**Background**

Panel builders feed rows of modular circuit breakers from one supply. Wiring each breaker with short links is slow, and every link is a possible loose joint. We need a four-pole fork comb busbar: an insulated bar that feeds a full row of breakers and is clamped under their terminal screws. It is a commodity item, so cost matters a great deal. We expect to sell 60,000 a year.

**Goals**

- Feed 56 terminals in one straight row, in the repeating order L1, L2, L3, N.
- Carry 80 A a pole at 400 V, 50 Hz. With 80 A through the full length of three poles, lose no more than 30 W when warm.
- Let an installer cut the bar shorter with a hacksaw, then set the live metal back from the cut.
- Hold together in handling: a 20 N pull on any fork must not pull a conductor out.

**Constraints**

- Terminals: modular devices to DIN 43880 with M6 screws, 17.8 mm apart. They take forks up to 12 mm wide, with a slot 6.0 to 6.3 mm wide and 8.4 to 10 mm deep. The last 11 mm of a fork goes inside the terminal.
- Room: 25 mm across the bar, 35 mm from its back to the fork tips, and 20 mm past the centre of each end terminal.
- End caps, supplied separately, need the first 5 mm at each end free of live metal.
- Mass: at most 0.9 kg.
- Between poles: at least 5 mm in air and over insulating surfaces, and a 4.5 kV impulse withstood.
- Faults: 15 kA prospective, behind an 80 A gG fuse.
- Environment: indoors, in a closed distribution board whose cover gives the touch protection. Insulation must be self-extinguishing.

## Design

**What the row of terminals asks for**

The 56 terminals span 55 × 17.8 = 979 mm. Each pole feeds every fourth one, so it has 14 forks at 71.2 mm. The worst electrical case is 80 A entering at one end and leaving at the other. The worst mechanical cases are a pull on one fork in handling and the force between poles in a fault.

**1. Four spines on edge, side by side**

Each pole is one copper comb: a spine along the bar, with necks and forks in the same piece. There are no joints to heat up.

The spine is 10.7 × 1.5 = 16 mm², which gives 5 A/mm² at 80 A. Its cold resistance is 0.0175 × 0.942 / 16 = 1.03 milliohm, so three spines lose 3 × 80² × 0.00103 = 20 W cold and about 24 W warm. A 12 mm² spine would lose 32 W and miss the limit. A 20 mm² spine would add about 130 g over four combs and pass 0.9 kg.

- *Spines lying flat, side by side:* four widths of 10.7 mm plus three partitions and two walls of 1 mm come to about 48 mm. The room is 25 mm.
- *Aluminium:* it needs 1.6 times the section. In 1.5 mm strip the spine grows to about 17 mm and the fork tips rise to about 38 mm. The limit is 35 mm.

**2. An open channel that lets the copper out again**

One extruded channel in PC-ABS V0 insulates all four combs. Overmoulding the copper would hold it better, but the installer could not then set it back from a saw cut. Separate sleeves would mean four insulators and something to join them.

The channel has a 1 mm floor, 1 mm walls and three partitions about 1 mm thick. It is about 22 mm wide near the floor and 17 mm high. Its section is constant, so the combs can slide lengthwise. They slide out as a set, because their forks stand in one row and block each other.

**3. Headed partitions for the surface path**

A plain partition gives a short path from one pole over its top to the next. Each partition therefore ends in a head 4.2 mm wide. Head plus strip sets the spine pitch at about 5.7 mm.

From an outer neck over the head to the next spine, the air path is 0.6 + 2.6 + 1.9 + 0.8 = 5.9 mm. A 3 mm head with the same flanks would leave 4.7 mm. A flute 0.5 mm deep along the top adds about 0.4 mm to the surface path, which comes to about 6 mm after rounding.

**4. Bringing four spines to one row of forks**

The spines spread over 17 to 18 mm between centres, but the terminals stand in line. I put the forks over the second slot. L2 then needs no bend, and L1 and L3 crank across one slot each. Forks over the channel's middle would need bends in all four combs.

N has to cross two slots. A straight 20° slope like L3's would pass less than 4 mm from the L3 spine. N instead climbs a 45° flank and crosses on a flat bridge whose underside is 5.75 mm above the spines.

The closest crossing is L1's crank over the L2 spine, at 5.6 mm. Setting the cranks 1 mm lower would leave 4.7 mm.

The heel bend under N's fork has a 1.2 mm inside radius and ends just below 20.2 mm from the back. All forks are flat from there to their tips at 31.8 mm. That is 11.6 mm, against the 11 mm a terminal takes in.

**5. The fork**

It is 11 mm wide, with a slot 6.2 mm wide and 9 mm deep. Neighbouring forks are 17.8 − 11 = 6.8 mm apart. Each prong is 2.4 mm wide, so the pair carries 80 / 7.2 = 11 A/mm² over a short length clamped in the terminal. The neck, 7.5 × 1.5 mm, carries 7 A/mm². Tips are rounded to 1 mm to find the screw.

**6. Holding the combs without fasteners**

Friction alone fades as plastic relaxes, so each spine also has a positive catch. Under every neck a round barb, 3 mm across and 0.7 mm high, is half-sheared out of the strip and snaps under a head's lip. A comb can rise only about 0.2 mm before it is caught. With one barb a fork, a cut length keeps its catches.

Sideways, floor grooves 1.7 mm wide take the 1.5 mm strip. The inner mouths are 1.2 mm wide in the free profile, so they grip the inner necks. The walls lean in at 5.5° and the outer spines at 3.5°, so the walls press the outer necks against the heads. The heads' sloping flanks and the chamfers inside the wall tops guide the spines in.

**7. The ends**

The profile runs 15.5 mm past each end fork and a spine runs 8 mm, which covers the neck's flared root. The nearest copper is 7.5 mm inside each end face.

**Making 60,000 a year**

- *Profile:* extruded and sawn to 1010 mm. The process asks for one section, even walls, rounded corners and no closed hollows. The undercut lips cost no extra tooling.
- *Combs:* punched from half-hard copper strip, barbs included. L1 and L3 are then cranked with two bends. N gets two bends in the die and one on the brake. The process asks for one thickness, prongs wider than the strip is thick, and flats between bends.
- *Bought parts:* none in the bar.

**Assembly**

1. Saw the profile and clear the chips.
2. Lay it in a fixture with a pitch gauge for the forks.
3. Press in L2 from above until its barbs snap, then L3, then L1, each one module from its neighbour in the row.
4. Press in N last, because its bridges pass over L3 and L2.
5. Gauge pitch and tip height, test between poles and pack.

**Check against the brief**

- 56 forks in order at 17.8 mm: met.
- Fork 11 mm wide, slot 6.2 × 9 mm, flat for 11.6 mm: met.
- Loss up to 30 W: met by calculation at 24 W. Temperature rise is to be tested.
- Room: met, at about 22 mm across, 31.8 mm high and 15.5 mm past the end terminals.
- Ends free of live metal for 5 mm: met as assembled, 7.5 mm. Only friction keeps a comb from sliding nearer the end in handling, so this is to be tested too. Without it, an outer comb could slide 6.8 mm before its forks meet the next comb's, leaving 0.7 mm. That is the other outer comb, and if it is loose too, the first could slide on past the end face.
- Mass up to 0.9 kg: met, 0.798 kg.
- 5 mm between poles: met once the terminals hold the forks at their pitch, 5.6 mm in air (about 5.4 mm with a spine lifted against its catch) and about 6 mm over surfaces.
- 4.5 kV impulse: to be tested.
- 20 N pull on a fork: to be tested. I estimate 25 N for the outer combs, which is a thin margin. The hold in a loose or relaxed profile must be worked out first.
- Cutting and setting back: to be tested. Sliding out a full-length set should take about 115 N.
- 15 kA fault: to be tested. At a peak of 7 kA, neighbouring spines push with 2×10⁻⁷ × 7000² / 0.0057 = 1.7 kN/m. The bar relies on the fuse. A wall taking half of this at the spine's upper edge would see 0.85 × 10.7 × 6 = 55 N/mm² at its foot, about the yield of PC-ABS. The share the necks take must be worked out, and the walls thickened if it is too small.
- Self-extinguishing: the V0 grade is chosen for it. To be tested at these wall thicknesses.
- Cost: not costed. The copper must be priced with its scrap; punching combs in pairs with interleaved forks would waste less.

**Trade-offs I accept**

- Lengthwise, only friction holds the combs until the terminals clamp them. It falls with time, and a loose profile may leave none on the outer combs. That part stays open: the walls must lean in enough to grip at the loosest tolerance, or each comb needs a stop that the installer can release. Neither is in the model yet.
- At the extremes of tolerance, fork tips may stand about 0.6 mm out of plane until the terminals draw them in. Entry of all 56 together is to be tested.
- Punching one comb a stroke turns more than half the strip into scrap, though it is clean copper.

design.py (build123d, millimetres) builds the pieces and their assembly, and ends with product, the parts list, where each made piece names the folder of its shop programs. Its other words: bodies: what moves as one, the first standing still; joins: how the copies of a body hold; flexible: thin and springy; order: each copy with the way it comes from, and how far; stands: false if it is held, hung or bolted down; part_of: the larger machine; yearly: how many are made in a year; spec: the ratings, loads, sizes and flows of such a product; tools: tool points with their payload.

FILE: design.py
"""Four-pole fork comb busbar, 80 A, 56 modules: four copper combs snapped into an extruded profile."""
from math import radians, sin, tan

from build123d import *


MODULE = 17.8
FORK_W = 11
SLOT_W = 6.2
SLOT_DEPTH = 9
POLES = 4
FORKS = 14  # on each comb
FORK_STEP = POLES * MODULE
SPAN = (POLES * FORKS - 1) * MODULE

# Combs
STRIP = 1.5  # half-hard copper
SPINE_H = 10.7  # 16 mm2 for 80 A
SPINE_END = 8  # a spine runs this far past the middle of its end forks
SPINE_L = (FORKS - 1) * FORK_STEP + 2 * SPINE_END
SPINE_R = 1.5  # rounded corners lead a spine in from the end
SPINE_LEAN = 3.5  # the outer spines lie along the walls
BARB_D = 3  # half-sheared out of the spine under each neck; it snaps under a head's lip
BARB_H = 0.7
PIT_R = 0.2  # the punch's edge, in the pit behind a barb
NECK_W = 7.5
FLARE_H = 2.2  # a neck flares into its spine within this height
FLARE_R = 2
ROOT_Z = 20.2  # the forks are flat from here up
SHOULDER_Z = 24.4
SHOULDER_R = 10
TIP_Z = 31.8
TIP_R = 1
HEEL_R = 1.2  # inside the bend under a fork, 0.8 x the strip
CRANK_Z = 18.8
CRANK_SLOPE = 20
CRANK_R = 3
BRIDGE_Z = 18.2
FLANK = 2.5  # run and drop of the neutral's 45 degree flank
FLANK_R = 1.6

# Insulating profile, in its free shape
END_TO_FORK = 15.5
LENGTH = SPAN + 2 * END_TO_FORK
WIDTH = 22.2
HEIGHT = 17
WALL = 1
WALL_LEAN = 5.5  # the walls keep the outer combs against the heads
RIM_W = 0.5
RIM_H = 1  # lead-in inside a wall's top
CORNER_R = 1.4
EDGE_R = 0.3
GROOVE_W = STRIP + 0.2  # takes a spine's lower edge
GROOVE_R = 0.2
RIB_W = 0.9
RIB_Z = 3.8
STEM_Z = 11.7
LIP_Z = 12  # a head's lips hook over the barbs here
MOUTH_Z = 12.5  # and bear on the necks up to here; above is the lead-in
HEAD_Z = 14.2
HEAD_W = 4.2
HEAD_TOP_W = 2.6
HEAD_PITCH = 5.4  # the inner necks spread the outer heads to SLOT_PITCH, and are gripped by them
HEAD_RETURN = 0.1  # a spread head is back by this much at the next neck
FLUTE_R = 1
FLUTE_DEPTH = 0.5

SLOT_PITCH = HEAD_W + STRIP  # as fitted, the heads space the combs
INNER_X = SLOT_PITCH / 2
OUTER_X = INNER_X + SLOT_PITCH - HEAD_RETURN
FORK_X = -INNER_X  # all forks stand over the second slot
FORK_PLACES = [(i - (FORKS - 1) / 2) * FORK_STEP for i in range(FORKS)]  # from the middle of a comb
BARB_Y = SPINE_H - BARB_D / 2  # above the spine's lower edge


def outer_x(z):
    """Middle of a leaning outer spine at height z."""
    return OUTER_X + (MOUTH_Z - z) * tan(radians(SPINE_LEAN))


def wall_x(z):
    """Outside of a wall at height z."""
    return WIDTH / 2 - z * tan(radians(WALL_LEAN))


def both_sides(side):
    """An outline from one half of it."""
    return [*side, *[(-x, *rest) for x, *rest in reversed(side)]]


# Middle line of each comb from the floor to the forks' root: its corners (x, z), and their inside radii
FOOT_Z = WALL + STRIP / 2 * sin(radians(SPINE_LEAN))
KNEE_Z = CRANK_Z - SLOT_PITCH * tan(radians(CRANK_SLOPE))
HIP_Z = BRIDGE_Z - FLANK
ROOT = (FORK_X, ROOT_Z)
NECKS = {
    "L1": ([(-outer_x(FOOT_Z), FOOT_Z), (-outer_x(KNEE_Z), KNEE_Z), (FORK_X, CRANK_Z), ROOT], [CRANK_R, HEEL_R]),
    "L2": ([(FORK_X, WALL), ROOT], []),
    "L3": ([(INNER_X, WALL), (INNER_X, KNEE_Z), (FORK_X, CRANK_Z), ROOT], [CRANK_R, HEEL_R]),
    "N": ([(outer_x(FOOT_Z), FOOT_Z), (outer_x(HIP_Z), HIP_Z), (outer_x(HIP_Z) - FLANK, BRIDGE_Z),
           (FORK_X, BRIDGE_Z), ROOT], [FLANK_R, FLANK_R, HEEL_R]),
}


def spine_plane(pole):
    """Middle plane of a spine: x runs along the bar, y up from its lower edge, z toward the profile's middle."""
    foot, top = [Vector(x, 0, z) for x, z in NECKS[pole][0][:2]]
    along = Vector(0, 1 if foot.X < 0 else -1, 0)
    return Plane(foot, x_dir=along, z_dir=along.cross(top - foot))


def tooth(pole):
    """One neck with its fork."""
    corners, radii = NECKS[pole]
    with BuildPart() as part:
        with BuildSketch(Plane.XZ):
            with BuildLine():
                if radii:
                    FilletPolyline(corners, radius=[r + STRIP / 2 for r in radii])
                else:
                    Line(corners)
            trace(line_width=STRIP)
        extrude(amount=NECK_W / 2, both=True)
        with BuildSketch(Plane.YZ.offset(FORK_X)) as fork:
            Polygon(both_sides([(NECK_W / 2, ROOT_Z), (FORK_W / 2, SHOULDER_Z), (FORK_W / 2, TIP_Z)]), align=None)
            fillet(fork.vertices().group_by(Axis.Y)[1], SHOULDER_R)
            with Locations((0, TIP_Z)):
                SlotOverall(2 * SLOT_DEPTH, SLOT_W, rotation=90, mode=Mode.SUBTRACT)
            fillet(fork.vertices().group_by(Axis.Y)[-1], TIP_R)
        extrude(amount=STRIP / 2, both=True)
    return part.part


def comb(pole):
    """A spine on edge with its row of teeth and barbs, in one piece of strip."""
    plane = spine_plane(pole)
    with BuildPart() as part:
        with BuildSketch(plane) as spine:
            Rectangle(SPINE_L, SPINE_H, align=(Align.CENTER, Align.MIN))
            with Locations([(x, SPINE_H) for x in FORK_PLACES]):
                Rectangle(NECK_W, 2 * FLARE_H)
            fillet(spine.vertices().group_by(Axis.Y)[1].sort_by(Axis.X)[1:-1], FLARE_R)
            ends = spine.vertices().group_by(Axis.X)
            fillet(ends[0] + ends[-1], SPINE_R)
        extrude(amount=STRIP / 2, both=True)
        with Locations([(0, y, 0) for y in FORK_PLACES]):
            add(tooth(pole))
        for face, mode in ((STRIP / 2, Mode.ADD), (-STRIP / 2, Mode.SUBTRACT)):
            with BuildSketch(plane.offset(face)):
                with Locations([(x, BARB_Y) for x in FORK_PLACES]):
                    Circle(BARB_D / 2)
            extrude(amount=BARB_H, mode=mode)
        fillet(part.edges(Select.LAST).group_by(Axis(plane.origin, plane.z_dir))[-1], PIT_R)
    return part.part


def make_comb_l1():
    return comb("L1")


def make_comb_l2():
    return comb("L2")


def make_comb_l3():
    return comb("L3")


def make_comb_n():
    return comb("N")


def make_profile():
    """A channel with three floor ribs and three headed partitions, one section from end to end."""
    to_stem, to_rib = (GROOVE_W + WALL) / 2, (GROOVE_W + RIB_W) / 2
    partitions = [(-INNER_X - to_stem, -HEAD_PITCH), (INNER_X - to_stem, 0), (INNER_X + to_stem, HEAD_PITCH)]
    rib_foot, rib_top = outer_x(WALL) - to_rib, outer_x(RIB_Z) - to_rib
    ribs = [(-rib_foot, -rib_top), (FORK_X + to_rib, FORK_X + to_rib), (rib_foot, rib_top)]
    inside = [(WALL, WALL), (WALL, HEIGHT - RIM_H), (RIM_W, HEIGHT)]

    with BuildPart() as part:
        with BuildSketch(Plane.XZ) as section:
            Trapezoid(WIDTH, HEIGHT, 90 - WALL_LEAN, align=(Align.CENTER, Align.MIN))
            Polygon(both_sides([(wall_x(z) - thickness, z) for thickness, z in inside]), align=None, mode=Mode.SUBTRACT)
            for foot, top in ribs:
                Polygon((foot - RIB_W / 2, WALL), (foot + RIB_W / 2, WALL),
                        (top + RIB_W / 2, RIB_Z), (top - RIB_W / 2, RIB_Z), align=None)
            for foot, head in partitions:
                levels = [(foot, WALL, WALL), (foot, WALL, RIB_Z), (head, WALL, STEM_Z),
                          (head, HEAD_W, LIP_Z), (head, HEAD_W, MOUTH_Z), (head, HEAD_TOP_W, HEAD_Z)]
                Polygon(*[(x + w / 2, z) for x, w, z in levels],
                        *[(x - w / 2, z) for x, w, z in reversed(levels)], align=None)
            with Locations([(head, HEAD_Z - FLUTE_DEPTH + FLUTE_R) for _, head in partitions]):
                Circle(FLUTE_R, mode=Mode.SUBTRACT)
            fillet([v for v in section.vertices() if v.Y > 2 * WALL], EDGE_R)
            fillet(section.vertices().group_by(Axis.Y)[1], GROOVE_R)
            fillet(section.vertices().group_by(Axis.Y)[0], CORNER_R)
        extrude(amount=-LENGTH)
    return part.part


if __name__ == "__main__":
    first = END_TO_FORK - FORK_PLACES[0]
    assembly = Compound(children=[
        Location((0, 0, 0)) * make_profile(),  # Insulating profile-1
        Location((0, first, 0)) * make_comb_l1(),  # Comb L1-1
        Location((0, first + MODULE, 0)) * make_comb_l2(),  # Comb L2-1
        Location((0, first + 2 * MODULE, 0)) * make_comb_l3(),  # Comb L3-1
        Location((0, first + 3 * MODULE, 0)) * make_comb_n(),  # Comb N-1
    ])

PROFILE = "Insulating profile-1"
COMBS = {pole: f"Comb {pole}-1" for pole in NECKS}
product = {
    "name": "Four-pole fork comb busbar, 80 A, 56 modules",
    "yearly": 60000,
    "pieces": {
        "Insulating profile": {"folder": "profile", "material": "PC-ABS V0", "finish": "#c8cbce plastic",
                               "flexible": True},
        **{f"Comb {pole}": {"folder": f"comb_{pole.lower()}", "material": "copper ETP", "finish": "copper"}
           for pole in NECKS},
    },
    "bodies": {"bar": [PROFILE, *COMBS.values()]},
    # Barbs under the lips hold the combs down; lengthwise they slide against friction, so that they can be trimmed
    "joins": [[copy, PROFILE, "snap"] for copy in COMBS.values()],
    # Each comb is pressed in from above along its spine, located by a pitch gauge on the forks
    "order": [{"put": [PROFILE]},
              *[{"put": [COMBS[pole]], "from": list(spine_plane(pole).y_dir), "travel": TIP_Z}
                for pole in ("L2", "L3", "L1", "N")]],
    "stands": False,
    "part_of": "distribution board",
    "spec": {"mates": [[copy, "comb fork"] for copy in COMBS.values()],
             "swap": {"pull": [0, 0, -1], "grip": PROFILE, "live": False, "tools": True},
             "volts": 400, "amps": 80, "hz": 50, "bil_kv": 4.5,
             "ka": 15,  # only behind an 80 A gG fuse, which cuts the peak to about 7 kA
             "watts_lost": 24,  # warm, with 80 A through the whole length of three spines
             "size": [LENGTH, WIDTH, TIP_Z],
             "grams": 798},
}
